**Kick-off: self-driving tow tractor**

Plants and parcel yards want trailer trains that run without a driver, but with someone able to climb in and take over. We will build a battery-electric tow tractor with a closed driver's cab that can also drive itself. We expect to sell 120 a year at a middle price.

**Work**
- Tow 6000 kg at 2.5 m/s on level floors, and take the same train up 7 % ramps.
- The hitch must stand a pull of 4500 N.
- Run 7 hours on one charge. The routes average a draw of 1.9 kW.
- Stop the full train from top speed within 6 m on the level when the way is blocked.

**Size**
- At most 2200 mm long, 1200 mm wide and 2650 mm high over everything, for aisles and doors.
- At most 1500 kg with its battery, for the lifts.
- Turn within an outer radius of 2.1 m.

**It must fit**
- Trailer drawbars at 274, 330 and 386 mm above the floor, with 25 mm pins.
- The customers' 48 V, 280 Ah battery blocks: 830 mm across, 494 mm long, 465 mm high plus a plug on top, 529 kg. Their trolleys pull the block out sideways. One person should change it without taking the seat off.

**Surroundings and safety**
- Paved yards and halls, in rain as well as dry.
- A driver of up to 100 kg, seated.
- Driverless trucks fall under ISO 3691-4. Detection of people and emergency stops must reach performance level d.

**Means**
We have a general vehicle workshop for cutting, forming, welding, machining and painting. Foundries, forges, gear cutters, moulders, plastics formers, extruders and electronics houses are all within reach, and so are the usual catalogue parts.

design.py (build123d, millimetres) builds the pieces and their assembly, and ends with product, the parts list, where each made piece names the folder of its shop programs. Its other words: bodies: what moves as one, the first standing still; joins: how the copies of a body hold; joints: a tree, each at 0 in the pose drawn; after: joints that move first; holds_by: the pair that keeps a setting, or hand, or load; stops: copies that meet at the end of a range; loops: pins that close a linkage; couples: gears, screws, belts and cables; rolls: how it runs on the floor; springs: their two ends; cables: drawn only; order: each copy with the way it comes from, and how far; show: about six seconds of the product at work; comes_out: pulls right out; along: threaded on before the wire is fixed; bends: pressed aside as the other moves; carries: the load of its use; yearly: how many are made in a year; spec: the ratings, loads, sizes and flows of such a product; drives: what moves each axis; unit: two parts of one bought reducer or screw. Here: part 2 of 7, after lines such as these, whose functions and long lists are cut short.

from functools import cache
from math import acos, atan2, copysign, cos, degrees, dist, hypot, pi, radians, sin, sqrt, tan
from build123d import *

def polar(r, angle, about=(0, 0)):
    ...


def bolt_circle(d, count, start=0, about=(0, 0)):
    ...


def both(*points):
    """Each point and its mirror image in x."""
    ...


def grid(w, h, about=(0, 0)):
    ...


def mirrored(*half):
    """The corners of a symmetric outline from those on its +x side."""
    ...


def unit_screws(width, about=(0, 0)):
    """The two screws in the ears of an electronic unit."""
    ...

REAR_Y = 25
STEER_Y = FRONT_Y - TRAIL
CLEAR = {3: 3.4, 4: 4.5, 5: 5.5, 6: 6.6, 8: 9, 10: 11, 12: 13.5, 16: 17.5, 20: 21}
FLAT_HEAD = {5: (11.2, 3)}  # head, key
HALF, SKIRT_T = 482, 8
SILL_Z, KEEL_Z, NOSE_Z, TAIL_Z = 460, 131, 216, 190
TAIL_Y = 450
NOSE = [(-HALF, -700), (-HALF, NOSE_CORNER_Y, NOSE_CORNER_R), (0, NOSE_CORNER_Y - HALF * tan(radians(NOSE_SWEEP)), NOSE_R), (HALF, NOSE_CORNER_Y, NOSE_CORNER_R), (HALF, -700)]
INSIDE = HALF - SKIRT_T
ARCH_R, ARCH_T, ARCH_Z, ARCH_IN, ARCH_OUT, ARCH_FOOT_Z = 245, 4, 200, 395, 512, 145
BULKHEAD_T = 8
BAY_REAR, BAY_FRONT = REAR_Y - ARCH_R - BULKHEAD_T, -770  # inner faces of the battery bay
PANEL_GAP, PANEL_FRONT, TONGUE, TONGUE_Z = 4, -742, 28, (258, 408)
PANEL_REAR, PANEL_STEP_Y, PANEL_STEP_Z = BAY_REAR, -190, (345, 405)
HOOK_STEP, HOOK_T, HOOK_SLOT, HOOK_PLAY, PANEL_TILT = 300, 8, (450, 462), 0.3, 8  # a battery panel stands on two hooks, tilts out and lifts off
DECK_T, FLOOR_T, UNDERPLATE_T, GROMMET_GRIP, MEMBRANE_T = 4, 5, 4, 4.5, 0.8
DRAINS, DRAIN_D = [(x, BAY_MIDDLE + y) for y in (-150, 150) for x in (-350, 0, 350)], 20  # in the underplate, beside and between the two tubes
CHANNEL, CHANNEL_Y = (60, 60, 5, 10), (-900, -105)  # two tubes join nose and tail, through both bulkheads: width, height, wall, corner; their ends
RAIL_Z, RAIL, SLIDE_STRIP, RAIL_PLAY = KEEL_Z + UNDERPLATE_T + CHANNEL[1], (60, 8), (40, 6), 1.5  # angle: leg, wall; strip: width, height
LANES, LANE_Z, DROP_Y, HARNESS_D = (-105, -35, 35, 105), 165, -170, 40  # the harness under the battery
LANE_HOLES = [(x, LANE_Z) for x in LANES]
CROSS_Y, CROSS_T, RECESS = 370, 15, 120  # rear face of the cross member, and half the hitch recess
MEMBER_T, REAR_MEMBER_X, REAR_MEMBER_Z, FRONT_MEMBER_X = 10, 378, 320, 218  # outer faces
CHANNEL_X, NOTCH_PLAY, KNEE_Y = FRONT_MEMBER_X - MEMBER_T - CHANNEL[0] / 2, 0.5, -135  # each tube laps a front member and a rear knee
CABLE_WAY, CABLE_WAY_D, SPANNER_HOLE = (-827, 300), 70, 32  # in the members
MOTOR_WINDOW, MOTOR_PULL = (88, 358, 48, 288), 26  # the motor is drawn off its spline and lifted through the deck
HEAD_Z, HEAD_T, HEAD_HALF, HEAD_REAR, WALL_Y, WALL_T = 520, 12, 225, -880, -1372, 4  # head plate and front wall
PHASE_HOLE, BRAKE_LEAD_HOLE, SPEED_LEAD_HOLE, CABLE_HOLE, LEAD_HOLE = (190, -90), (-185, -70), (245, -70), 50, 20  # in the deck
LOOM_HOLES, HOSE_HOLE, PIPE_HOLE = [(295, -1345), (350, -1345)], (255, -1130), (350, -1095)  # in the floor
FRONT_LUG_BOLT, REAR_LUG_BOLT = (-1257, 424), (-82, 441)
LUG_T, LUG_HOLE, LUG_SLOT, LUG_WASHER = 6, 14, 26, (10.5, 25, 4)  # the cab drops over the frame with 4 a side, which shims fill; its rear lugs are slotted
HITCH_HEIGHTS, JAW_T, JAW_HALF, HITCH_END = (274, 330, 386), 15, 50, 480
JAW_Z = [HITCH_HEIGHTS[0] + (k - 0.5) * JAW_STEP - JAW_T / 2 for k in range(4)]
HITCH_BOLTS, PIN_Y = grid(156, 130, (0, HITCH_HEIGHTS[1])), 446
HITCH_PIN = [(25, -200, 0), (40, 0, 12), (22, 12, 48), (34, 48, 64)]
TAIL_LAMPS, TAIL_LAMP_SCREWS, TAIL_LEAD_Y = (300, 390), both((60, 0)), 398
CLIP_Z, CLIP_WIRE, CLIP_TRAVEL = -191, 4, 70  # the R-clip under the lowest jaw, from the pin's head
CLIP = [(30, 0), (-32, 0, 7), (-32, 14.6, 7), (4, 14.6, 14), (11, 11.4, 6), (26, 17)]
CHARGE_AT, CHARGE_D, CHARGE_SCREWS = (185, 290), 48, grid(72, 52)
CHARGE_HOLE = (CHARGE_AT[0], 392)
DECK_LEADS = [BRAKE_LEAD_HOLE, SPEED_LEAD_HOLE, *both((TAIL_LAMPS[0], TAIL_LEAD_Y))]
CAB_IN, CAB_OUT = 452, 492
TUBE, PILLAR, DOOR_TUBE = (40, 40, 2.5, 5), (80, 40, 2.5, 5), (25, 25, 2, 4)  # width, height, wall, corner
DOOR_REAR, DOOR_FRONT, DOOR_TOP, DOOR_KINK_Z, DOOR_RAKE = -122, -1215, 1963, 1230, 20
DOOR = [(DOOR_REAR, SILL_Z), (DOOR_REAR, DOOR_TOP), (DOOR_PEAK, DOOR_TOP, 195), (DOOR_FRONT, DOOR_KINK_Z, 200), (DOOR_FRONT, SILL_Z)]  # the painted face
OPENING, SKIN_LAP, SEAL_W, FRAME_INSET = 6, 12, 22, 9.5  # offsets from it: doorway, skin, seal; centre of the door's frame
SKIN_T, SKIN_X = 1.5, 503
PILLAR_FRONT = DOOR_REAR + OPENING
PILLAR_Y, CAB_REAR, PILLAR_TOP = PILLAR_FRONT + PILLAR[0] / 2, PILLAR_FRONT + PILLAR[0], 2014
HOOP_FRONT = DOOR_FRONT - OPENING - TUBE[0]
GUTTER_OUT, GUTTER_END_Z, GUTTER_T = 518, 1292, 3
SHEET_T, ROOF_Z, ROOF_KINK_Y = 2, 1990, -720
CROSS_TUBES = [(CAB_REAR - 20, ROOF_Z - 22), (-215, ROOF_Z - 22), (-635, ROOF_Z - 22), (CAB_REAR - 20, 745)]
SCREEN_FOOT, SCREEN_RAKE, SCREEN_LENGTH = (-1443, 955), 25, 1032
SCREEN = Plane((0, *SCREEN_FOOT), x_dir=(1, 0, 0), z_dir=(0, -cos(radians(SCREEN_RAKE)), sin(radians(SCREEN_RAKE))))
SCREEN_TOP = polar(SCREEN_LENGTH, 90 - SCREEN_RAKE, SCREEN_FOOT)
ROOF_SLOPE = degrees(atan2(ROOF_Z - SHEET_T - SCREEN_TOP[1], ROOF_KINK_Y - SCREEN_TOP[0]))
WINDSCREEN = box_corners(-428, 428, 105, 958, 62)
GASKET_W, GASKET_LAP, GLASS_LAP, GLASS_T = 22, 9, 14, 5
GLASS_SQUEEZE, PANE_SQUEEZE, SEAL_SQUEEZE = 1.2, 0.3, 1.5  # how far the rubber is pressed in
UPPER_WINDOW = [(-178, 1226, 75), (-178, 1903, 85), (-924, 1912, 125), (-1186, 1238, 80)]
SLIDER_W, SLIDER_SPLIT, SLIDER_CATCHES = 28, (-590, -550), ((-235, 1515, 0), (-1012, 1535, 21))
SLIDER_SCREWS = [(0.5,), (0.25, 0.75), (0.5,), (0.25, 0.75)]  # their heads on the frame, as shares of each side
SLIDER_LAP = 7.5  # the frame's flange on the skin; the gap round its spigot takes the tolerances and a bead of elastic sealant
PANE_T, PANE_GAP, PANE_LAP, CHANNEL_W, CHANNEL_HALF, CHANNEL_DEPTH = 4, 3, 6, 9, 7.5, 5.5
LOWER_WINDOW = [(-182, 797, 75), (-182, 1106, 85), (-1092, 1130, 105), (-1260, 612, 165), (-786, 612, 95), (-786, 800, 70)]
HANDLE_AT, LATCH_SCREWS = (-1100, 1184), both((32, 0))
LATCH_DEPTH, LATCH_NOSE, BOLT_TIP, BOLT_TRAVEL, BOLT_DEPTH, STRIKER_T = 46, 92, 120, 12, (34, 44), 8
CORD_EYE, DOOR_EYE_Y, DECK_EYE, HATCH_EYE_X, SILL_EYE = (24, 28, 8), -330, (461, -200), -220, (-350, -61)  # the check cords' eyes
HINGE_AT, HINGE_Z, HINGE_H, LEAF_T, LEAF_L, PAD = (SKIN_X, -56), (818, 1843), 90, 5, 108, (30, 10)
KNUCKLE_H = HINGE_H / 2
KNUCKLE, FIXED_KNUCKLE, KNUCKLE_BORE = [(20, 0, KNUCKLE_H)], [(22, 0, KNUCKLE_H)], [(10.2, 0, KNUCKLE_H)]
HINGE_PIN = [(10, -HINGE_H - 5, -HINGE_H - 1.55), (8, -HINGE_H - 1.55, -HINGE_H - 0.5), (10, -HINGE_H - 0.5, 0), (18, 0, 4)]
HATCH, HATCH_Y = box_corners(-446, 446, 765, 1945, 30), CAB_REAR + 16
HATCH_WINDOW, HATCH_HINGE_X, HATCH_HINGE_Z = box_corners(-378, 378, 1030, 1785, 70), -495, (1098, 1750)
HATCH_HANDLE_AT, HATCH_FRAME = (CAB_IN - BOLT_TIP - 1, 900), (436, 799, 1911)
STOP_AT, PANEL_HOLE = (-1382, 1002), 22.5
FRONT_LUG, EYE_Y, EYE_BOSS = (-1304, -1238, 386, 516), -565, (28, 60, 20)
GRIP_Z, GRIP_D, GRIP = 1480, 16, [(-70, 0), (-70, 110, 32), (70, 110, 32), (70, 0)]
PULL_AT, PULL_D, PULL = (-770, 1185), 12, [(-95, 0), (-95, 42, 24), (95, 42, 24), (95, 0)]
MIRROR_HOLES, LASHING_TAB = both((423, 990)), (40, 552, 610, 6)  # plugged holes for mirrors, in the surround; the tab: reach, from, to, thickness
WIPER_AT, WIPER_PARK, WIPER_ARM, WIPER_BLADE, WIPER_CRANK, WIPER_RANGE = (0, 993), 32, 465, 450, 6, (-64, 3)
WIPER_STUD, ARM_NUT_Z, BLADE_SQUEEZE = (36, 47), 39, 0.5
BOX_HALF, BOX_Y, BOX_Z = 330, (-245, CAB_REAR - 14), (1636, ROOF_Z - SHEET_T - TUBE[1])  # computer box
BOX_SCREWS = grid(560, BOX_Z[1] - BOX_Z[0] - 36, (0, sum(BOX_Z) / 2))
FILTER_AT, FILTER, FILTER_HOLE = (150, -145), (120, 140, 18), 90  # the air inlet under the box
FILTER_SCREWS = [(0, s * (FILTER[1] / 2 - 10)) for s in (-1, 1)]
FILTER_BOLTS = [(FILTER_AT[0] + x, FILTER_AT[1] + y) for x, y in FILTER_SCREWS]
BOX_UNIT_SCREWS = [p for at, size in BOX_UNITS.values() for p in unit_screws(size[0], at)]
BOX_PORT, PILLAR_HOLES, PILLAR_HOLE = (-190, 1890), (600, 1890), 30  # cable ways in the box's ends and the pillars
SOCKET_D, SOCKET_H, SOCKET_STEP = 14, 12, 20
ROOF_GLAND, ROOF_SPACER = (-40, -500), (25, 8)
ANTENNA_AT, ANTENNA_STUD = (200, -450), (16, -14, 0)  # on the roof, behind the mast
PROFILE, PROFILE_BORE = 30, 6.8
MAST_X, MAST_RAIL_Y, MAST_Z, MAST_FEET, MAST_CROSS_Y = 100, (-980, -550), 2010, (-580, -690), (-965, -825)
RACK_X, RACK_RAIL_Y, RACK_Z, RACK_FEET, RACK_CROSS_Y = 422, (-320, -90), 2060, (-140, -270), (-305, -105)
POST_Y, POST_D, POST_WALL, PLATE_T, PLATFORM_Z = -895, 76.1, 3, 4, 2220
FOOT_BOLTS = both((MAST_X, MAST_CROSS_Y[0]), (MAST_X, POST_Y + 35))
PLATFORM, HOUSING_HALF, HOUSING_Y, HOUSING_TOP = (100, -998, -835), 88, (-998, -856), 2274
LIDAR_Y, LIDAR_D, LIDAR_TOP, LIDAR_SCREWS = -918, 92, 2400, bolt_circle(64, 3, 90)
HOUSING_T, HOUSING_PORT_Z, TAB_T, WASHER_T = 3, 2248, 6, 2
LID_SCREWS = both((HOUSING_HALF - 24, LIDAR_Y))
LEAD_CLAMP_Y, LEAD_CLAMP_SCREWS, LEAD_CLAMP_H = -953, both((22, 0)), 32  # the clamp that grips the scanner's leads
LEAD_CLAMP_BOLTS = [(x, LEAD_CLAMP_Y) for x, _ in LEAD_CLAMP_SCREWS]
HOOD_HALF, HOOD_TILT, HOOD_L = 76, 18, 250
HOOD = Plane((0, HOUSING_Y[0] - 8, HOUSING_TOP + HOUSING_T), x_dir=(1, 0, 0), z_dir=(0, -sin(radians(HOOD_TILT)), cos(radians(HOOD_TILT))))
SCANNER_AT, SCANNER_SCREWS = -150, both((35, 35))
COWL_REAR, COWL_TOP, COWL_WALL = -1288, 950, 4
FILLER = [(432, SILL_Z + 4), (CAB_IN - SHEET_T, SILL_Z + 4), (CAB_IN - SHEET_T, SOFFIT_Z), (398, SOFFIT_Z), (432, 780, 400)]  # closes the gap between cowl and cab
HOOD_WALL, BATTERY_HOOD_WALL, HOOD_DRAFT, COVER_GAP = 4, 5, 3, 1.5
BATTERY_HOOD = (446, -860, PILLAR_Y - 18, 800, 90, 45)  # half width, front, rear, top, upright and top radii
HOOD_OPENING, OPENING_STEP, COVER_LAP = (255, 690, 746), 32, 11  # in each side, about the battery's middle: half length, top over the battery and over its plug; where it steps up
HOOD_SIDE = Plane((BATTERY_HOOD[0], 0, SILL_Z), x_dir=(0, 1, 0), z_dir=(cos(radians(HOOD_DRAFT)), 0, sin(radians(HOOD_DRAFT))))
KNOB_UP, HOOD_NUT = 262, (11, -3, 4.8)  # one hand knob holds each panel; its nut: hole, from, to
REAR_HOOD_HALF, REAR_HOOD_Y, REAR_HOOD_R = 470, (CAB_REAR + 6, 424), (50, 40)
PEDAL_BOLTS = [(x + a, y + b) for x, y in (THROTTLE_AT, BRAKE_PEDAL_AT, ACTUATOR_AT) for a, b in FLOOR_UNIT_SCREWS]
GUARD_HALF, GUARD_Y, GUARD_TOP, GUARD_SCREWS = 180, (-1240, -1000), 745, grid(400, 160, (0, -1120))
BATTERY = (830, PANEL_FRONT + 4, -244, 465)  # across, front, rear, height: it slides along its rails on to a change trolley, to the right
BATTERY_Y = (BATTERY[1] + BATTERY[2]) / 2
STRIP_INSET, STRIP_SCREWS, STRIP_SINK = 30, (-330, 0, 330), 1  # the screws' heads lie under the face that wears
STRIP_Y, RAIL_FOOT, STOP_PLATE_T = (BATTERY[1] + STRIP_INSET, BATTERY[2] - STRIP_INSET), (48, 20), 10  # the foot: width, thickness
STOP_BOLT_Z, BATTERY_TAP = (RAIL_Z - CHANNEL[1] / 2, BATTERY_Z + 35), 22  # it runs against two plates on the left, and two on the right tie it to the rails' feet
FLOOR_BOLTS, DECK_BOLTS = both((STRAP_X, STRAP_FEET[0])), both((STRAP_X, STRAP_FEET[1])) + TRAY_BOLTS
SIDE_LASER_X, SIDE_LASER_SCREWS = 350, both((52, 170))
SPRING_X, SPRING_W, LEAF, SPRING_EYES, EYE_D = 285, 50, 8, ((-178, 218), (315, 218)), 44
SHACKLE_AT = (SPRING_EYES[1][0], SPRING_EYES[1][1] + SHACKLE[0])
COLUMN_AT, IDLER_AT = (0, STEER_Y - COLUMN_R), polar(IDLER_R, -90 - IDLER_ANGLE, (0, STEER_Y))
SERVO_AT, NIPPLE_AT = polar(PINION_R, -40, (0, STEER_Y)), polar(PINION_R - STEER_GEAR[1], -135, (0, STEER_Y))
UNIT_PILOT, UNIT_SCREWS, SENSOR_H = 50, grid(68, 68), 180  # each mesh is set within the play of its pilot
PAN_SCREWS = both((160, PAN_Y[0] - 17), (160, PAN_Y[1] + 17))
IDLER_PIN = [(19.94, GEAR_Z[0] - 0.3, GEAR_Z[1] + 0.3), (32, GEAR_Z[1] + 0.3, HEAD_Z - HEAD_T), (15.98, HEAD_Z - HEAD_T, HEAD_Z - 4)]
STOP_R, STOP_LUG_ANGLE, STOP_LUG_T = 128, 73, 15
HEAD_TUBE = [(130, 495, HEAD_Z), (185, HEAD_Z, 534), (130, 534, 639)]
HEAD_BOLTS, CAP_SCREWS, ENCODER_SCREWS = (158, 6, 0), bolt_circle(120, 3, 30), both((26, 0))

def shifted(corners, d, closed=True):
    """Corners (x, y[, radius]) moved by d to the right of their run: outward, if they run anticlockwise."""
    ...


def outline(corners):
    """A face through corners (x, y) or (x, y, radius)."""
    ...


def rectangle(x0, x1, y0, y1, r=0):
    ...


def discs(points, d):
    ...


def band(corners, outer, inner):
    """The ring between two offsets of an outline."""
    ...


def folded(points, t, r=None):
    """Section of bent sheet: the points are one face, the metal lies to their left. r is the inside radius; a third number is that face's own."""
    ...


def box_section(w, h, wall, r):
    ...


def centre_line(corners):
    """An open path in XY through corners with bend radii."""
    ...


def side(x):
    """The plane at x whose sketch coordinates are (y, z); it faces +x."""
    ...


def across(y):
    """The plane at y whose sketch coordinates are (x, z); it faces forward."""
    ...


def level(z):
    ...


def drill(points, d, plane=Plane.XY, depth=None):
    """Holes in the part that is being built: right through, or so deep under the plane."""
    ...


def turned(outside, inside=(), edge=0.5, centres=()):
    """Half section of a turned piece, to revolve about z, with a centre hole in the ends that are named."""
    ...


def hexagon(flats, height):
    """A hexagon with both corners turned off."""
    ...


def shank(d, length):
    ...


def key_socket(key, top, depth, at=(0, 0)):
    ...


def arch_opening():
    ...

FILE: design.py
@cache
def make_panel_cover():
    """It stands on the battery panel and closes the opening in the hood's side; y = 0 is the battery's middle."""
    half, foot, top = BATTERY_HOOD[0], BATTERY_Y - PANEL_FRONT, HOOD_OPENING[2] + COVER_LAP
    with BuildPart() as part:
        extrude(across(0) * folded([(half - (top - SILL_Z) * tan(radians(HOOD_DRAFT)), top), (half, SILL_Z), (HALF, SILL_Z)], SHEET_T), amount=HOOD_OPENING[0] + COVER_LAP, both=True)
        for s in (-1, 1):
            extrude(HOOD_SIDE * rectangle(s * foot, s * 400, -20, 10), amount=50, both=True, mode=Mode.SUBTRACT)
        drill([(0, KNOB_UP)], CLEAR[8] + 1, HOOD_SIDE.offset(SHEET_T), SHEET_T)
    return part.part


@cache
def make_panel_knob():
    with BuildPart() as part:
        revolve(turned([(18, 0, 13), (40, 13, 25)], edge=1))
        drill(bolt_circle(46, 7), 12)
        revolve(shank(8, 12))
    return part.part


@cache
def make_hood_nut():
    """z = 0 is the face of its flange, inside the hood."""
    with BuildPart() as part:
        revolve(turned([(22, HOOD_NUT[1], 0), (HOOD_NUT[0] + 0.06, 0, HOOD_NUT[2])], [(8, *HOOD_NUT[1:])], 0.3))
    return part.part


def rear_plate():
    high, front = PANEL_STEP_Z[1], PANEL_REAR + PANEL_GAP
    with BuildPart() as part:
        extrude(level(TAIL_Z) * folded([(HALF, front), (HALF, TAIL_Y), (RECESS, TAIL_Y)], SKIRT_T, 12), amount=SILL_Z - TAIL_Z)
        extrude(side(INSIDE) * (arch_opening() + rectangle(front - 1, PANEL_STEP_Y + PANEL_GAP, 0, high + PANEL_GAP)), amount=SKIRT_T, mode=Mode.SUBTRACT)
        drill([REAR_LUG_BOLT], CLEAR[10], side(HALF), SKIRT_T)
        drill([(TAIL_LAMPS[0] + x, TAIL_LAMPS[1]) for x, _ in TAIL_LAMP_SCREWS], 5, across(TAIL_Y - SKIRT_T), SKIRT_T)
        drill([TAIL_LAMPS], 16, across(TAIL_Y - SKIRT_T), SKIRT_T)
    return part.part


@cache
def make_left_rear_plate():
    with BuildPart() as part:
        add(rear_plate())
        drill([CHARGE_AT], CHARGE_D + 1, across(TAIL_Y - SKIRT_T), SKIRT_T)
        drill([(CHARGE_AT[0] + x, CHARGE_AT[1] + z) for x, z in CHARGE_SCREWS], 5, across(TAIL_Y - SKIRT_T), SKIRT_T)
    return part.part


@cache
def make_right_rear_plate():
    with BuildPart() as part:
        add(mirror(rear_plate(), Plane.YZ, mode=Mode.PRIVATE))
    return part.part


@cache
def make_wheel_arch():
    with BuildPart() as part:
        with BuildSketch():
            with Locations((REAR_Y, ARCH_Z)):
                Circle(ARCH_R)
                Circle(ARCH_R - ARCH_T, mode=Mode.SUBTRACT)
                Rectangle(2 * ARCH_R, ARCH_R, align=(Align.CENTER, Align.MAX), mode=Mode.SUBTRACT)
            with Locations(*[(REAR_Y + s * (ARCH_R - ARCH_T / 2), ARCH_Z) for s in (-1, 1)]):
                Rectangle(ARCH_T, ARCH_Z - ARCH_FOOT_Z, align=(Align.CENTER, Align.MAX))
        extrude(amount=ARCH_OUT - ARCH_IN)
    return part.part


def bulkhead(top):
    with BuildPart() as part:
        extrude(rectangle(-INSIDE, INSIDE, KEEL_Z, top), amount=BULKHEAD_T)
        for x, _ in both((CHANNEL_X, 0)):
            half, r = CHANNEL[0] / 2 + NOTCH_PLAY, CHANNEL[3] - 2
            extrude(outline([(x - half, KEEL_Z), (x + half, KEEL_Z), (x + half, RAIL_Z, r), (x - half, RAIL_Z, r)]), amount=BULKHEAD_T, mode=Mode.SUBTRACT)
        drill(LANE_HOLES, HARNESS_D)
    return part.part


@cache
def make_front_bulkhead():
    with BuildPart() as part:
        add(bulkhead(SILL_Z - FLOOR_T))
        drill([(s * SIDE_LASER_X + x, y) for s in (-1, 1) for x, y in SIDE_LASER_SCREWS], 6)
    return part.part


@cache
def make_rear_bulkhead():
    return bulkhead(SILL_Z - DECK_T)


@cache
def make_underplate():
    with BuildPart() as part:
        extrude(rectangle(-INSIDE + 2, INSIDE - 2, BAY_FRONT, BAY_REAR), amount=UNDERPLATE_T)
        drill(DRAINS, DRAIN_D)
        with BuildSketch():
            with Locations(*grid(sum(HOOK_SLOT), HOOK_STEP, (0, BATTERY_Y))):
                Rectangle(HOOK_SLOT[1] - HOOK_SLOT[0], HOOK_T + 1)
        extrude(amount=UNDERPLATE_T, mode=Mode.SUBTRACT)
    return part.part


@cache
def make_floor_channel():
    with BuildPart() as part:
        extrude(box_section(*CHANNEL), amount=CHANNEL_Y[1] - CHANNEL_Y[0])
    return part.part


@cache
def make_battery_rail():
    """An angle across the bay: its upright leg guides the battery."""
    leg, wall = RAIL
    with BuildPart() as part:
        extrude(side(0) * outline([(0, 0), (leg, 0), (leg, wall), (wall, wall), (wall, leg), (0, leg)]), amount=BATTERY[0] / 2, both=True)
        drill([(x, wall + RAIL_PLAY + STRIP_INSET) for x in STRIP_SCREWS], 5)
    return part.part


@cache
def make_slide_strip():
    width, height = SLIDE_STRIP
    with BuildPart() as part:
        extrude(rectangle(-BATTERY[0] / 2, BATTERY[0] / 2, -width / 2, width / 2), amount=height)
        with Locations(*[(x, 0, height) for x in STRIP_SCREWS]):
            CounterSinkHole(CLEAR[5] / 2, FLAT_HEAD[5][0] / 2 + STRIP_SINK, counter_sink_angle=90)
    return part.part


@cache
def make_rail_foot():
    width, t = RAIL_FOOT
    with BuildPart() as part:
        extrude(rectangle(-width / 2, width / 2, RAIL_Z - CHANNEL[1], RAIL_Z), amount=t)
        drill([(0, STOP_BOLT_Z[0])], 12)
    return part.part


@cache
def make_battery_stop():
    low, high = STOP_BOLT_Z
    with BuildPart() as part:
        extrude(rectangle(-RAIL_FOOT[0] / 2, RAIL_FOOT[0] / 2, KEEL_Z + UNDERPLATE_T + 0.5, high + 20, 8), amount=STOP_PLATE_T)
        drill([(0, low), (0, high)], CLEAR[12])
    return part.part


@cache
def make_rear_member():
    front, rear = BAY_REAR + BULKHEAD_T, CROSS_Y - CROSS_T
    with BuildPart() as part:
        extrude(outline([(front, KEEL_Z), (KNEE_Y, KEEL_Z, 30), (REAR_Y - 80, REAR_MEMBER_Z, 30), (REAR_Y + 80, REAR_MEMBER_Z, 30), (REAR_Y + 130, 260, 30), (rear, 260), (rear, SILL_Z - DECK_T), (front, SILL_Z - DECK_T)]), amount=MEMBER_T)
        drill([SPRING_EYES[0], SHACKLE_AT], SPANNER_HOLE)
    return part.part


@cache
def make_rear_knee():
    """It leads a floor channel's moment up into bulkhead and deck; a spanner reaches the spring's nut through its hole."""
    front, rear, top = BAY_REAR + BULKHEAD_T, CHANNEL_Y[1], SILL_Z - DECK_T
    with BuildPart() as part:
        extrude(outline([(front, KEEL_Z), (rear, KEEL_Z), (rear, RAIL_Z + 10), (KNEE_Y, RAIL_Z + 50, 60), (KNEE_Y, top), (front, top)]), amount=MEMBER_T)
        drill(SPRING_EYES[:1], SPANNER_HOLE)
    return part.part


@cache
def make_cross_member():
    top = SILL_Z - DECK_T
    with BuildPart() as part:
        extrude(outline(mirrored((340, TAIL_Z - 10), (INSIDE, 300), (INSIDE, top))), amount=CROSS_T)
        drill(HITCH_BOLTS, CLEAR[16])
    return part.part


@cache
def make_recess_wall():
    with BuildPart() as part:
        extrude(rectangle(CROSS_Y, TAIL_Y - SKIRT_T, TAIL_Z, SILL_Z - DECK_T), amount=SKIRT_T)
    return part.part


@cache
def make_deck():
    """It closes the electrics' bay from below, also over the hitch; the tray, bedded on sealant, is the lid of the motor's window."""
    rear = TAIL_Y - SKIRT_T
    with BuildPart() as part:
        extrude(outline(mirrored((INSIDE, BAY_REAR), (INSIDE, rear, 14), (RECESS, rear), (RECESS, REAR_HOOD_Y[1]))), amount=DECK_T)
        drill([(x, DROP_Y) for x in LANES] + [CHARGE_HOLE], HARNESS_D)
        drill([PHASE_HOLE], CABLE_HOLE)
        drill(DECK_LEADS, LEAD_HOLE)
        drill(DECK_BOLTS, CLEAR[8])
        extrude(rectangle(*MOTOR_WINDOW, 12), amount=DECK_T, mode=Mode.SUBTRACT)
    return part.part


@cache
def make_front_member():
    top, floor, rear = HEAD_Z - HEAD_T, SILL_Z - FLOOR_T, BAY_FRONT - BULKHEAD_T
    with BuildPart() as part:
        extrude(outline([(CHANNEL_Y[0], RAIL_Z + 10), (CHANNEL_Y[0], KEEL_Z), (rear, KEEL_Z), (rear, floor), (HEAD_REAR, floor), (HEAD_REAR, top), (WALL_Y, top), (WALL_Y, 380), (STEER_Y + 50, 380, 100)]), amount=MEMBER_T)
        drill([CABLE_WAY], CABLE_WAY_D)
    return part.part


@cache
def make_tie_plate():
    half = FRONT_MEMBER_X - MEMBER_T
    with BuildPart() as part:
        extrude(rectangle(-half, half, 440, HEAD_Z - HEAD_T), amount=SKIRT_T)
    return part.part


@cache
def make_head_plate():
    with BuildPart() as part:
        extrude(rectangle(-HEAD_HALF, HEAD_HALF, WALL_Y, HEAD_REAR + 10, 4), amount=HEAD_T)
        drill([(0, STEER_Y)], HEAD_TUBE[0][0] + 0.6)
        drill(bolt_circle(*HEAD_BOLTS, (0, STEER_Y)), 10)
        for x, y in (SERVO_AT, COLUMN_AT):
            drill([(x, y)], UNIT_PILOT + 0.4)
            drill([(x + a, y + b) for a, b in UNIT_SCREWS], 6)
        drill([IDLER_AT], round(IDLER_PIN[2][0]))
        drill([*GUARD_SCREWS, *PAN_SCREWS, NIPPLE_AT], 6)
    return part.part


@cache
def make_stop_lug():
    with BuildPart() as part:
        extrude(rectangle(-12, 12, -18, 18, 3), amount=STOP_LUG_T)
    return part.part


@cache
def make_floor():
    rear = BAY_FRONT
    with BuildPart() as part:
        extrude(outline([(-INSIDE, rear), *shifted(NOSE, -SKIRT_T, closed=False)[1:-1], (INSIDE, rear)]), amount=FLOOR_T)
        extrude(rectangle(-FRONT_MEMBER_X - 0.5, FRONT_MEMBER_X + 0.5, WALL_Y, HEAD_REAR + 0.5), amount=FLOOR_T, mode=Mode.SUBTRACT)
        drill(FLOOR_BOLTS, CLEAR[8])
        drill(LOOM_HOLES, HARNESS_D)
        drill([HOSE_HOLE, PIPE_HOLE], LEAD_HOLE)
        drill(PEDAL_BOLTS, CLEAR[6])
    return part.part


@cache
def make_hitch_plate():
    with BuildPart() as part:
        extrude(rectangle(-105, 105, JAW_Z[0] - 16, JAW_Z[-1] + JAW_T + 16, 15), amount=JAW_T)
        drill(HITCH_BOLTS, CLEAR[16])
    return part.part


@cache
def make_hitch_jaw():
    with BuildPart() as part:
        extrude(outline(mirrored((JAW_HALF, CROSS_Y + JAW_T), (JAW_HALF, HITCH_END, 40))), amount=JAW_T)
        drill([(0, PIN_Y)], HITCH_PIN[0][0] + 1)
    return part.part


@cache
def make_hitch_pin():
    with BuildPart() as part:
        revolve(turned(HITCH_PIN, edge=2, centres=["-Z"]))
        drill([(0, CLIP_Z)], CLIP_WIRE + 0.5, across(0))
    return part.part


@cache
def make_hitch_clip():
    return bent_tube(CLIP, discs([(0, 0)], CLIP_WIRE))


@cache
def make_charge_socket():
    """z = 0 is the plate's outer face; the flap is shut."""
    with BuildPart() as part:
        extrude(rectangle(-45, 45, -35, 35, 8), amount=5)
        revolve(turned([(CHARGE_D, -62, 0), (56, 0, 14), (60, 14, 20)], edge=1))
        drill(CHARGE_SCREWS, CLEAR[5])
    return part.part


@cache
def make_tail_lamp():
    with BuildPart() as part:
        extrude(rectangle(-75, 75, -32, 32, 10), amount=6)
        extrude(level(6) * rectangle(-50, 50, -28, 28, 8), amount=16)
        fillet(part.edges().group_by(Axis.Z)[-1], 5)
        drill(TAIL_LAMP_SCREWS, CLEAR[5])
    return part.part

# ======== Cab


def door_line(d):
    """From the rear pillar over the top and down to the sill, d outside the door's painted face."""
    return shifted(DOOR[1:], d, closed=False)


def hoop_line():
    line = door_line(OPENING + TUBE[0] / 2)
    return [(PILLAR_FRONT, line[0][1]), *line[1:]]


def door_bow_line():
    line = door_line(-FRAME_INSET)
    return [(DOOR_REAR - FRAME_INSET + DOOR_TUBE[0] / 2, line[0][1]), *line[1:3], (line[3][0], SILL_Z + 4)]


def bent_tube(corners, section):
    path = centre_line(corners)
    with BuildPart() as part:
        sweep(Plane(path @ 0, x_dir=(0, 0, 1), z_dir=path % 0) * section, path)
    return part.part


def straight_tube(size, length):
    with BuildPart() as part:
        extrude(box_section(*size), amount=length)
    return part.part


@cache
def make_hoop():
    with BuildPart() as part:
        add(bent_tube(hoop_line(), box_section(*TUBE)))
    return part.part


@cache
def make_pillar():
    with BuildPart() as part:
        extrude(box_section(*PILLAR), amount=PILLAR_TOP - SILL_Z)
        drill([(0, z - SILL_Z) for z in PILLAR_HOLES], PILLAR_HOLE, across(0), PILLAR[1])
    return part.part


@cache
def make_pillar_cap():
    with BuildPart() as part:
        extrude(rectangle(-PILLAR[0] / 2, PILLAR[0] / 2, -PILLAR[1] / 2, PILLAR[1] / 2, PILLAR[3]), amount=SHEET_T)
    return part.part


@cache
def make_cross_tube():
    with BuildPart() as part:
        extrude(box_section(*TUBE), amount=2 * CAB_IN)
    return part.part


@cache
def make_front_lug():
    front, rear, low, high = FRONT_LUG
    with BuildPart() as part:
        extrude(outline([(front, low, 8), (rear, low, 8), (rear, SILL_Z), (HOOP_FRONT, SILL_Z), (HOOP_FRONT, high), (front + 6, high, 8), (front + 6, SILL_Z + 8), (front, SILL_Z + 8, 4)]), amount=LUG_T)
        drill([FRONT_LUG_BOLT], LUG_HOLE)
    return part.part


@cache
def make_rear_lug():
    with BuildPart() as part:
        extrude(rectangle(PILLAR_FRONT, CAB_REAR, 380, SILL_Z), amount=LUG_T)
        drill([(REAR_Y, ARCH_Z)], 2 * ARCH_R + 6)
        with BuildSketch():
            with Locations(REAR_LUG_BOLT):
                SlotOverall(LUG_SLOT, LUG_HOLE)
        extrude(amount=LUG_T, mode=Mode.SUBTRACT)
    return part.part


@cache
def make_gutter():
    line = door_line(SEAL_W + 4)
    end = (line[2][0] + (GUTTER_END_Z - line[2][1]) * tan(radians(DOOR_RAKE)), GUTTER_END_Z)
    with BuildPart() as part:
        extrude(folded([end, line[1], (PILLAR_FRONT + 10, line[0][1])], GUTTER_T), amount=GUTTER_OUT - CAB_OUT)
    return part.part


@cache
def make_roof():
    under_z = ROOF_Z - SHEET_T
    with BuildPart() as part:
        extrude(side(0) * folded([polar(4, ROOF_SLOPE, SCREEN_TOP), (ROOF_KINK_Y, under_z), (CAB_REAR, under_z)], SHEET_T), amount=CAB_IN, both=True)
        for s in (-1, 1):
            extrude(level(ROOF_Z) * rectangle(s * (CAB_IN - SHEET_T), s * CAB_IN, -1100, ROOF_KINK_Y + 30), amount=-150, mode=Mode.SUBTRACT)
        drill([(s * x, y) for x, feet in ((MAST_X, MAST_FEET), (RACK_X, RACK_FEET)) for y in feet for s in (-1, 1)], CLEAR[8])
        drill([ROOF_GLAND], 25.5)
        drill([ANTENNA_AT], ANTENNA_STUD[0] + 0.5)
    return part.part


@cache
def make_surround():
    with BuildPart() as part:
        extrude(side(0) * folded([polar(40, ROOF_SLOPE, SCREEN_TOP), SCREEN_TOP, SCREEN_FOOT, (SCREEN_FOOT[0] + 19, SCREEN_FOOT[1])], SHEET_T), amount=CAB_IN - SHEET_T, both=True)
        extrude(SCREEN * outline(shifted(WINDSCREEN, -GASKET_LAP)), amount=-SHEET_T, mode=Mode.SUBTRACT)
        drill([WIPER_AT], 16.5, SCREEN, SHEET_T)
        drill(MIRROR_HOLES, CLEAR[8], SCREEN, SHEET_T)
    return part.part


@cache
def make_side_panel():
    lap = door_line(OPENING + TUBE[0] / 2)
    top = lap[0][1]
    with BuildPart() as part:
        extrude(outline([SCREEN_FOOT, (COWL_REAR + 3, 928), (COWL_REAR + 3, SILL_Z + 4), (lap[3][0], SILL_Z + 4), lap[2], (SCREEN_TOP[0] + 5, SCREEN_TOP[1] - 40, 40),
                         (-860, 1930, 100), (ROOF_KINK_Y + 30, top - 10), (ROOF_KINK_Y + 30, top + 8), (-915, top + 4, 180), (SCREEN_TOP[0] - 3, SCREEN_TOP[1] - 6)]), amount=SHEET_T)
        drill([STOP_AT], PANEL_HOLE)
    return part.part


@cache
def make_cowl_filler():
    with BuildPart() as part:
        extrude(outline(FILLER), amount=SHEET_T)
    return part.part


@cache
def make_lashing_tab():
    reach, low, high, t = LASHING_TAB
    with BuildPart() as part:
        extrude(outline([(0, low), (reach, low, 8), (reach, high, 8), (0, high)]), amount=t)
        drill([(reach - 16, low + 18)], CLEAR[10])
    return part.part


@cache
def make_rear_wall():
    half, top = CAB_OUT - 7, CROSS_TUBES[-1][1] - 5
    with BuildPart() as part:
        extrude(outline(mirrored((330, 670, 40), (330, SILL_Z + 2), (half, SILL_Z + 2), (half, top))), amount=SHEET_T)
    return part.part


@cache
def make_grab_handle():
    with BuildPart() as part:
        add(bent_tube(GRIP, discs([(0, 0)], GRIP_D)))
    return part.part


@cache
def make_eye_boss():
    with BuildPart() as part:
        extrude(rectangle(-EYE_BOSS[0] / 2, EYE_BOSS[0] / 2, -EYE_BOSS[1] / 2, EYE_BOSS[1] / 2, 4), amount=EYE_BOSS[2])
        drill([(0, 0)], 10)
    return part.part


@cache
def make_lifting_eye():
    """For lifting the cab off; they don't bear the whole tractor."""
    with BuildPart() as part:
        extrude(discs([(0, 0)], 25), amount=7)
        with Locations((0, 0, 23)):
            Torus(17.5, 5, rotation=(90, 0, 0))
        revolve(shank(10, 17))
    return part.part

# ======== Glazing: z = 0 is the outer face of the sheet that carries it


def gasket(corners, sheet):
    """An H-section glazing rubber."""
    with BuildPart() as part:
        extrude(band(corners, 0, -GASKET_W), amount=7)
        fillet(part.edges().group_by(Axis.Z)[-1], 5)
        extrude(band(corners, -GASKET_LAP, -GASKET_W), amount=-sheet)
        extrude(level(-sheet) * band(corners, 2 - GASKET_LAP, -GASKET_W), amount=-5)
        add(pane(shifted(corners, -GLASS_SQUEEZE)), mode=Mode.SUBTRACT)
    return part.part


def pane(corners):
    with BuildPart() as part:
        extrude(level(-3) * outline(shifted(corners, -GLASS_LAP)), amount=GLASS_T)
    return part.part


def handed(corners, hand):
    """A door outline as seen from outside, anticlockwise: hand is 1 on the left and -1 on the right."""
    return [(hand * c[0], *c[1:]) for c in corners][::hand]


@cache
def make_windscreen_gasket():
    return gasket(WINDSCREEN, SHEET_T)


@cache
def make_windscreen():
    return pane(WINDSCREEN)


@cache
def make_hatch_gasket():
    return gasket(HATCH_WINDOW, SKIN_T)


@cache
def make_hatch_glass():
    return pane(HATCH_WINDOW)


@cache
def make_door_gasket(hand):
    return gasket(handed(LOWER_WINDOW, hand), SKIN_T)


@cache
def make_door_glass():
    return pane(LOWER_WINDOW)

@cache
def make_slider_frame(hand):
    corners = handed(UPPER_WINDOW, hand)
    with BuildPart() as part:
        extrude(band(corners, 0, -SLIDER_W), amount=5)
        fillet(part.edges().group_by(Axis.Z)[-1], 2)
        extrude(band(corners, -GASKET_LAP - 0.2, -SLIDER_W), amount=-16)
        extrude(level(-CHANNEL_DEPTH) * outline(shifted(corners, CHANNEL_W - SLIDER_W)), amount=CHANNEL_HALF, both=True, mode=Mode.SUBTRACT)
        middle = [Vector(hand * y, z) for y, z, _ in shifted(UPPER_WINDOW, -SLIDER_W / 2)]
        heads = [a + (b - a) * k for a, b, shares in zip(middle, middle[1:] + middle[:1], SLIDER_SCREWS) for k in shares]
        extrude(level(5) * discs(heads, 8), amount=1.5, taper=35)
        for head in heads:
            key_socket(2.5, 6.5, 1.5, tuple(head)[:2])
        for y, z, lean in SLIDER_CATCHES:
            extrude(level(-16) * Pos(hand * y, z) * Rot(0, 0, -hand * lean) * rectangle(-34, 34, -32, 32, 4) & level(-16) * outline(shifted(corners, -GASKET_LAP - 1)) & level(-16) * band(corners, 0, -SLIDER_W - 22), amount=4.5)
    return part.part


@cache
def make_slider_channel():
    """The flocked rubber run of both panes, with the strip that seals their overlap."""
    mullion = sum(SLIDER_SPLIT) / 2
    with BuildPart() as part:
        extrude(band(UPPER_WINDOW, CHANNEL_W - SLIDER_W, -SLIDER_W), amount=CHANNEL_HALF, both=True)
        for z in (-PANE_GAP / 2 - PANE_T, PANE_GAP / 2):
            extrude(level(z + PANE_SQUEEZE) * outline(shifted(UPPER_WINDOW, PANE_LAP - SLIDER_W)), amount=PANE_T - 2 * PANE_SQUEEZE, mode=Mode.SUBTRACT)
        extrude(rectangle(mullion - 7, mullion + 7, 1000, 2000) & outline(shifted(UPPER_WINDOW, PANE_LAP - SLIDER_W)), amount=PANE_GAP / 2 - 0.2, both=True)
    return part.part


@cache
def make_slider_pane(front):
    with BuildPart() as part:
        with BuildSketch():
            add(outline(shifted(UPPER_WINDOW, PANE_LAP - SLIDER_W)))
            add(rectangle(-1300, SLIDER_SPLIT[1], 1000, 2000) if front else rectangle(SLIDER_SPLIT[0], 0, 1000, 2000), mode=Mode.INTERSECT)
        extrude(amount=PANE_T)
    return part.part

# ======== Doors


@cache
def make_door_skin():
    with BuildPart() as part:
        extrude(outline(shifted(DOOR, SKIN_LAP)), amount=SKIN_T)
        for window, lap in ((UPPER_WINDOW, SLIDER_LAP), (LOWER_WINDOW, GASKET_LAP)):
            extrude(outline(shifted(window, -lap)), amount=SKIN_T, mode=Mode.SUBTRACT)
        drill([(HANDLE_AT[0] + y, HANDLE_AT[1]) for y, _ in LATCH_SCREWS], CLEAR[6])
        drill([HANDLE_AT], 16)
    return part.part


def edge_seal(corners, depth):
    """A rubber edge trim that grips the skin and bears on the cab."""
    with BuildPart() as part:
        extrude(band(corners, SEAL_W, 4), amount=-depth - SEAL_SQUEEZE)
        extrude(band(corners, SEAL_W, 0), amount=5)
        fillet(part.edges().group_by(Axis.Z)[-1], 3)
        extrude(outline(shifted(corners, SKIN_LAP)), amount=-SKIN_T, mode=Mode.SUBTRACT)
    return part.part


@cache
def make_door_seal(hand):
    """Its bottom run is deeper, and bears on the skirt."""
    with BuildPart() as part:
        add(edge_seal(handed(DOOR, hand), SKIN_X - CAB_OUT))
        extrude(level(-SKIN_T) * rectangle(hand * (FRONT_LUG[1] + 1), hand * (PILLAR_FRONT - 2), SILL_Z - SEAL_W, SILL_Z - 4), amount=HALF + SKIN_T - SKIN_X - SEAL_SQUEEZE, dir=(0, 0, 1))
    return part.part


@cache
def make_door_bow():
    with BuildPart() as part:
        add(bent_tube(door_bow_line(), box_section(*DOOR_TUBE)))
    return part.part


@cache
def make_door_stile():
    return straight_tube(DOOR_TUBE, DOOR_TOP - FRAME_INSET - DOOR_TUBE[0] / 2 - SILL_Z - 4)


@cache
def make_door_rail():
    return straight_tube(DOOR_TUBE, DOOR_REAR - DOOR_FRONT - 2 * FRAME_INSET - DOOR_TUBE[0])


@cache
def make_door_pull():
    with BuildPart() as part:
        add(bent_tube(PULL, discs([(0, 0)], PULL_D)))
    return part.part


@cache
def make_hatch_skin():
    with BuildPart() as part:
        extrude(outline(shifted(HATCH, SKIN_LAP)), amount=SKIN_T)
        extrude(outline(shifted(HATCH_WINDOW, -GASKET_LAP)), amount=SKIN_T, mode=Mode.SUBTRACT)
        drill([(HATCH_HANDLE_AT[0] + x, HATCH_HANDLE_AT[1]) for x, _ in LATCH_SCREWS], CLEAR[6])
        drill([HATCH_HANDLE_AT], 16)
    return part.part


@cache
def make_hatch_seal():
    return edge_seal(HATCH, HATCH_Y - CAB_REAR)


@cache
def make_hatch_stile():
    return straight_tube(DOOR_TUBE, HATCH_FRAME[2] - HATCH_FRAME[1] + DOOR_TUBE[0])


@cache
def make_hatch_rail():
    return straight_tube(DOOR_TUBE, 2 * HATCH_FRAME[0] - DOOR_TUBE[0])


@cache
def make_hinge_leaf():
    """x = 0 is the pin; the tail meets the pillar when the door stands square."""
    tail, neck = FIXED_KNUCKLE[0][0] / 2, -14
    with BuildPart() as part:
        extrude(outline([(tail, 1), (tail, KNUCKLE_H), (-LEAF_L, KNUCKLE_H, 5), (-LEAF_L, -KNUCKLE_H, 5), (neck, -KNUCKLE_H, 3), (neck, 1)]), amount=LEAF_T)
    return part.part


@cache
def make_hinge_pad():
    with BuildPart() as part:
        extrude(rectangle(-LEAF_L, PAD[0] - LEAF_L, -KNUCKLE_H, KNUCKLE_H, 5), amount=PAD[1])
    return part.part


@cache
def make_hinge_foot():
    with BuildPart() as part:
        extrude(rectangle(-18, 26, -KNUCKLE_H, KNUCKLE_H, 3), amount=LEAF_T)
    return part.part


@cache
def make_door_knuckle():
    with BuildPart() as part:
        revolve(turned(KNUCKLE, KNUCKLE_BORE))
    return part.part


@cache
def make_pillar_knuckle():
    with BuildPart() as part:
        revolve(turned(FIXED_KNUCKLE, KNUCKLE_BORE))
    return part.part


@cache
def make_hinge_pin():
    with BuildPart() as part:
        revolve(turned(HINGE_PIN))
    return part.part


@cache
def make_pin_clip():
    with BuildPart() as part:
        extrude(discs([(0, 0)], 16) - discs([(0, 0)], HINGE_PIN[1][0]) - outline([(0, -3.3), (3, -3.3), (9, -5), (9, 5), (3, 3.3), (0, 3.3)]), amount=1)
    return part.part


@cache
def make_cord_eye():
    w, h, t = CORD_EYE
    with BuildPart() as part:
        extrude(outline(mirrored((w / 2, 0), (w / 2, h, 8))), amount=t)
        drill([(0, h - w / 2)], 10)
    return part.part


@cache
def make_handle():
    """z = 0 is the door's outer face, +x points to its free edge."""
    with BuildPart() as part:
        extrude(across(0) * outline([(72, 0), (72, 24, 8), (-30, 26, 40), (-130, 22, 8), (-130, 0), (-112, 0), (-108, 13, 4), (-48, 15, 5), (-44, 0)]), amount=20, both=True)
        extrude(outline([(-131, -12), (-40, -19), (73, -19), (73, 19), (-40, 19), (-131, 12)]), amount=30, mode=Mode.INTERSECT)
        extrude(level(20) * discs([(0, 0)], 24), amount=12)
        fillet(part.edges().group_by(Axis.Z)[-1], 3)
        extrude(level(32) * rectangle(-1, 1, -5, 5), amount=-3, mode=Mode.SUBTRACT)
        extrude(discs([(0, 0)], 8), amount=-SKIN_T)  # the button's push rod
        drill(LATCH_SCREWS, 6, level(16), 16)
    return part.part


@cache
def make_latch():
    """z = 0 is the door's inner face; the release knob points to the hinges."""
    with BuildPart() as part:
        extrude(rectangle(-45, LATCH_NOSE, -28, 28, 6), amount=LATCH_DEPTH)
        rod = Pos(0, 0, LATCH_DEPTH - 14)
        revolve(rod * outline([(-44, 0), (-44, 6), (-118, 6, 10), (-146, 20), (-158, 20, 6), (-160, 0)]), Axis.X.located(rod))
        extrude(level(BOLT_DEPTH[0] - 0.2) * outline(mirrored((14.2, 50), (14.2, 72), (10.2, 72), (10.2, LATCH_NOSE))).rotate(Axis.Z, -90), amount=BOLT_DEPTH[1] - BOLT_DEPTH[0] + 0.4, mode=Mode.SUBTRACT)
        drill(LATCH_SCREWS, CLEAR[6])
    return part.part


@cache
def make_latch_bolt():
    near, far = BOLT_DEPTH
    with BuildPart() as part:
        extrude(across(0) * outline([(50 + BOLT_TRAVEL, near), (BOLT_TIP, near), (BOLT_TIP, near + 2), (BOLT_TIP - 9, far), (50 + BOLT_TRAVEL, far)]), amount=10, both=True)
        extrude(level(near) * rectangle(50 + BOLT_TRAVEL, 72, -14, 14), amount=far - near)
    return part.part


@cache
def make_striker():
    with BuildPart() as part:
        extrude(rectangle(-3, 3, -12, 12), amount=STRIKER_T)
    return part.part


@cache
def make_stop_button():
    """A 22 mm mushroom switch; z = 0 is the panel's outer face."""
    with BuildPart() as part:
        revolve(Plane.XZ * outline([(0, -42), (10, -42), (10, -14), (11, -14), (11, 0), (15, 0), (15, 14), (11, 16), (11, 34), (20, 36), (20, 46, 3), (15, 46), (15, 44.5), (13.5, 44.5), (13.5, 47), (0, 48)]))
    return part.part

# ======== Wiper: z = 0 is the outer face of the windscreen surround


@cache
def make_wiper_motor():
    with BuildPart() as part:
        revolve(turned([(62, -52, -14), (30, -14, -SHEET_T), (16, -SHEET_T, 14)]))
        extrude(side(20) * discs([(-14, -40)], 50), amount=110)
        drill([(0, 0)], 8.1, level(14), 40)
    return part.part


@cache
def make_wiper_spindle():
    with BuildPart() as part:
        revolve(turned([(8, -26, WIPER_STUD[0]), (6, *WIPER_STUD)]))
        extrude(level(20) * rectangle(3, 5, -5, 5), amount=16, mode=Mode.SUBTRACT)
    return part.part


@cache
def make_wiper_arm():
    with BuildPart() as part:
        extrude(side(0) * outline([(13, 20), (13, 42, 6), (-45, 44, 20), (-150, 38), (-WIPER_ARM - 8, 27), (-WIPER_ARM - 8, 22), (-150, 30), (-40, 26), (-20, 20)]), amount=11, both=True)
        extrude(outline(mirrored((4, -WIPER_ARM - 9), (4, -165), (8, -145), (10.5, -30), (10.5, 14))), amount=50, mode=Mode.INTERSECT)
        add(make_wiper_spindle(), mode=Mode.SUBTRACT)
        drill([(0, 0)], CLEAR[6])
        drill([(0, 0)], 16, level(50), 50 - ARM_NUT_Z)
    return part.part


@cache
def make_wiper_blade():
    half, lip = WIPER_BLADE / 2, GLASS_T - 3 - BLADE_SQUEEZE
    with BuildPart() as part:
        extrude(side(0) * rectangle(-half, half, lip, lip + 7), amount=3, both=True)
        for y0, y1, z0, z1 in ((-half + 8, -30, lip + 6, 15), (30, half - 8, lip + 6, 15), (-half / 2 - 12, half / 2 + 12, 14, 22)):
            mid = (y0 + y1) / 2
            extrude(side(0) * outline([(y0, z0), (y0 + 10, z0), (mid, z1 - 3), (y1 - 10, z0), (y1, z0), (y1, z0 + 2), (mid + 14, z1), (mid - 14, z1), (y0, z0 + 2)]), amount=4, both=True)
    return part.part

# ======== Computer box


@cache
def make_computer_box():
    (front, rear), (low, high) = BOX_Y, BOX_Z
    with BuildPart() as part:
        extrude(side(0) * folded([(front, low + 30), (front, low), (rear, low), (rear, high), (front, high), (front, high - 30)], SHEET_T), amount=BOX_HALF, both=True)
        drill(BOX_SCREWS, CLEAR[5], across(front), SHEET_T)
        drill(BOX_UNIT_SCREWS, CLEAR[5], across(rear - SHEET_T), SHEET_T)
        drill(FILTER_BOLTS, CLEAR[5], level(low + SHEET_T), SHEET_T)
        drill([FILTER_AT], FILTER_HOLE, level(low + SHEET_T), SHEET_T)
    return part.part


@cache
def make_box_end():
    with BuildPart() as part:
        extrude(rectangle(*BOX_Y, *BOX_Z, 4), amount=SHEET_T)
        drill([BOX_PORT], CABLE_HOLE)
        for z in range(1690, 1810, 20):  # vents
            extrude(rectangle(BOX_Y[0] + 50, BOX_Y[1] - 50, z, z + 6, 2.9), amount=SHEET_T, mode=Mode.SUBTRACT)
    return part.part


@cache
def make_box_lid():
    with BuildPart() as part:
        extrude(rectangle(-BOX_HALF, BOX_HALF, BOX_Z[0] + 2, BOX_Z[1] - 2, 4), amount=SKIN_T)
        drill(BOX_SCREWS, CLEAR[5])
    return part.part


@cache
def make_box_filter():
    """A louvred frame for a filter mat; z = 0 is the box."""
    w, h, depth = FILTER
    with BuildPart() as part:
        extrude(rectangle(-w / 2, w / 2, -h / 2, h / 2, 6), amount=depth)
        chamfer(part.edges().group_by(Axis.Z)[-1], 2)
        drill([(0, 0)], FILTER_HOLE, level(depth - 4), depth - 4)
        for y in range(-36, 37, 12):
            extrude(level(depth) * rectangle(10 - w / 2, w / 2 - 10, y - 3, y + 3), amount=-6, mode=Mode.SUBTRACT)
        drill(FILTER_SCREWS, CLEAR[5])
    return part.part


def unit_sockets(width, depth, height, fins, sockets):
    """The mouths of a unit's sockets, in one or two rows along its -y edge."""
    row = sockets if sockets * SOCKET_STEP < width - 36 else (sockets + 1) // 2
    return [(SOCKET_STEP * (k % row - (row - 1) / 2), SOCKET_D - depth / 2 + SOCKET_STEP * (k // row), height + SOCKET_H) for k in range(sockets)]


@cache
def make_unit(width, depth, height, fins, sockets):
    """A boxed electronic unit on a base with two ears, with keyed sockets on top."""
    half = width / 2 - 18
    with BuildPart() as part:
        extrude(rectangle(-width / 2, width / 2, -depth / 2, depth / 2, 4), amount=4)
        extrude(rectangle(-half, half, -depth / 2, depth / 2, 4), amount=height)
        for k in range(fins):
            x = half * ((2 * k + 1) / fins - 1) * 0.9
            extrude(level(height) * rectangle(x - 3, x + 3, 2 * SOCKET_D - depth / 2, depth), amount=-10, mode=Mode.SUBTRACT)
        extrude(level(height) * discs([p[:2] for p in unit_sockets(width, depth, height, fins, sockets)], SOCKET_D), amount=SOCKET_H)
        drill(unit_screws(width), CLEAR[5])
    return part.part

# ======== Mast and rack


def profile_corners():
    """30 x 30 aluminium profile with four 8 mm slots."""
    h = PROFILE / 2
    one = [(h, -h + 1.5), (h, -4), (h - 2.5, -4), (h - 2.5, -8), (h - 5, -8), (6.2, -4), (6.2, 4), (h - 5, 8), (h - 2.5, 8), (h - 2.5, 4), (h, 4), (h, h - 1.5)]
    return [polar(hypot(x, y), degrees(atan2(y, x)) + 90 * k) for k in range(4) for x, y in one]


def long_rail(span, feet, crosses):
    """Along y, with upright holes for the feet and level ones for the cross rails."""
    with BuildPart() as part:
        extrude(across(span[1]) * (outline(profile_corners()) - discs([(0, 0)], PROFILE_BORE)), amount=span[1] - span[0])
        drill([(0, y) for y in feet], CLEAR[8])
        drill([(y, 0) for y in crosses], CLEAR[8], side(0))
    return part.part


def cross_rail(length):
    with BuildPart() as part:
        extrude(outline(profile_corners()) - discs([(0, 0)], PROFILE_BORE), amount=length)
        drill([(0, 0)], 8, level(length), 20)
        drill([(0, 0)], 8, level(20), 20)
    return part.part


@cache
def make_mast_rail():
    return long_rail(MAST_RAIL_Y, MAST_FEET, MAST_CROSS_Y)


@cache
def make_mast_cross_rail():
    return cross_rail(2 * MAST_X - PROFILE)


@cache
def make_rack_rail():
    return long_rail(RACK_RAIL_Y, RACK_FEET, RACK_CROSS_Y)


@cache
def make_rack_cross_rail():
    return cross_rail(2 * RACK_X - PROFILE)


def spacer(length, d, wall):
    with BuildPart() as part:
        extrude(discs([(0, 0)], d) - discs([(0, 0)], d - 2 * wall), amount=length)
    return part.part


@cache
def make_mast_spacer():
    return spacer(MAST_Z - ROOF_Z, *ROOF_SPACER)


@cache
def make_rack_spacer():
    return spacer(RACK_Z - ROOF_Z, *ROOF_SPACER)


@cache
def make_mast_foot():
    with BuildPart() as part:
        extrude(rectangle(-MAST_X - 14, MAST_X + 14, MAST_RAIL_Y[0] + 1, POST_Y + 55, 6), amount=PLATE_T)
        drill(FOOT_BOLTS, CLEAR[6])
        drill([(0, POST_Y)], CABLE_HOLE)
    return part.part


@cache
def make_slot_nut():
    """It slides into the profile's slot from the end; z = 0 is the profile's face."""
    with BuildPart() as part:
        extrude(across(0) * outline(mirrored((3.8, -0.3), (3.8, -2.5), (7.6, -2.5), (7.6, -4.8), (3.8, -8.4))), amount=10, both=True)
        drill([(0, 0)], 6)
    return part.part


@cache
def make_mast_post():
    return spacer(PLATFORM_Z - MAST_Z - PROFILE - PLATE_T, POST_D, POST_WALL)


@cache
def make_platform():
    half, front, rear = PLATFORM
    with BuildPart() as part:
        extrude(rectangle(-half, half, front, rear, 3), amount=PLATE_T)
        drill([(0, POST_Y)], CABLE_HOLE)
        drill(LEAD_CLAMP_BOLTS, CLEAR[6])
    return part.part


@cache
def make_lead_clamp():
    z = HOUSING_PORT_Z - PLATFORM_Z - PLATE_T
    with BuildPart() as part:
        extrude(rectangle(-30, 30, -8, 8, 4), amount=LEAD_CLAMP_H)
        extrude(across(0) * rectangle(-9, 9, z - 3.2, z + 3.2, 3), amount=8, both=True, mode=Mode.SUBTRACT)
        drill(LEAD_CLAMP_SCREWS, CLEAR[6])
    return part.part


@cache
def make_mast_housing():
    """The junction box between platform and lidar: a rim, open at top and bottom."""
    front, rear = HOUSING_Y
    with BuildPart() as part:
        extrude(folded([(-HOUSING_HALF, rear), (-HOUSING_HALF, front), (HOUSING_HALF, front), (HOUSING_HALF, rear)], HOUSING_T), amount=HOUSING_TOP - PLATFORM_Z - PLATE_T)
        drill([(0, HOUSING_PORT_Z - PLATFORM_Z - PLATE_T)], PILLAR_HOLE, across(front), HOUSING_T)
    return part.part


@cache
def make_housing_back():
    with BuildPart() as part:
        extrude(rectangle(HOUSING_T - HOUSING_HALF, HOUSING_HALF - HOUSING_T, 0, HOUSING_TOP - PLATFORM_Z - PLATE_T), amount=HOUSING_T)
    return part.part


@cache
def make_housing_tab():
    with BuildPart() as part:
        extrude(rectangle(-17, 17, -15, 15), amount=TAB_T)
        drill([(4, 0)], 5)
    return part.part


@cache
def make_sensor_hood():
    """The junction box's lid, which runs on as the scanner's roof."""
    _, y, z = HOOD.origin
    tip = polar(HOOD_L, 180 + HOOD_TILT, (y, z))
    with BuildPart() as part:
        extrude(side(0) * folded([(HOUSING_Y[1], z), (y, z), tip], HOUSING_T), amount=HOUSING_HALF, both=True)
        for s in (-1, 1):
            extrude(level(z) * rectangle(s * HOOD_HALF, s * HOUSING_HALF, -1300, HOUSING_Y[0]), amount=-100, mode=Mode.SUBTRACT)
        drill([(x, LIDAR_Y + y) for x, y in LIDAR_SCREWS] + LID_SCREWS, CLEAR[5])
        drill([(0, LIDAR_Y)], 20)
        drill([(x, SCANNER_AT + y) for x, y in SCANNER_SCREWS], CLEAR[5], HOOD, HOUSING_T)
    return part.part


@cache
def make_lidar():
    height = LIDAR_TOP - HOUSING_TOP - HOUSING_T
    with BuildPart() as part:
        revolve(turned([(LIDAR_D + 2, 0, 42), (LIDAR_D - 5, 42, 44), (LIDAR_D - 2, 44, height - 22), (LIDAR_D - 5, height - 22, height - 20), (LIDAR_D + 2, height - 20, height)], edge=0))
        fillet(part.edges().sort_by(Axis.Z)[-1], 6)
        drill(LIDAR_SCREWS, 5, level(10), 10)
    return part.part


@cache
def make_front_scanner():
    """Hangs from z = 0 and looks toward -y."""
    with BuildPart() as part:
        extrude(rectangle(-55, 55, -5, 62, 6), amount=-72)
        revolve(Plane.XZ * outline([(0, 0), (0, -72), (54, -72, 2), (54, -67), (52, -67), (64, -8), (66, -8), (66, 0)]))
        extrude(across(62) * discs(both((25, -45)), 16), amount=-22)
        drill(SCANNER_SCREWS, 5, depth=10)
    return part.part


@cache
def make_gland():
    with BuildPart() as part:
        add(hexagon(30, 6))
        revolve(turned([(25, -10, 0), (27, 0, 24)], edge=1))
        drill([(0, 0)], 18)
    return part.part


@cache
def make_antenna():
    """A low dome on a sealing pad; its lead leaves by the stud."""
    with BuildPart() as part:
        revolve(Plane.XZ * outline([(0, 0), (42, 0), (42, 5), (37, 26, 12), (0, 26)]))
        revolve(shank(ANTENNA_STUD[0], -ANTENNA_STUD[1]))
    return part.part
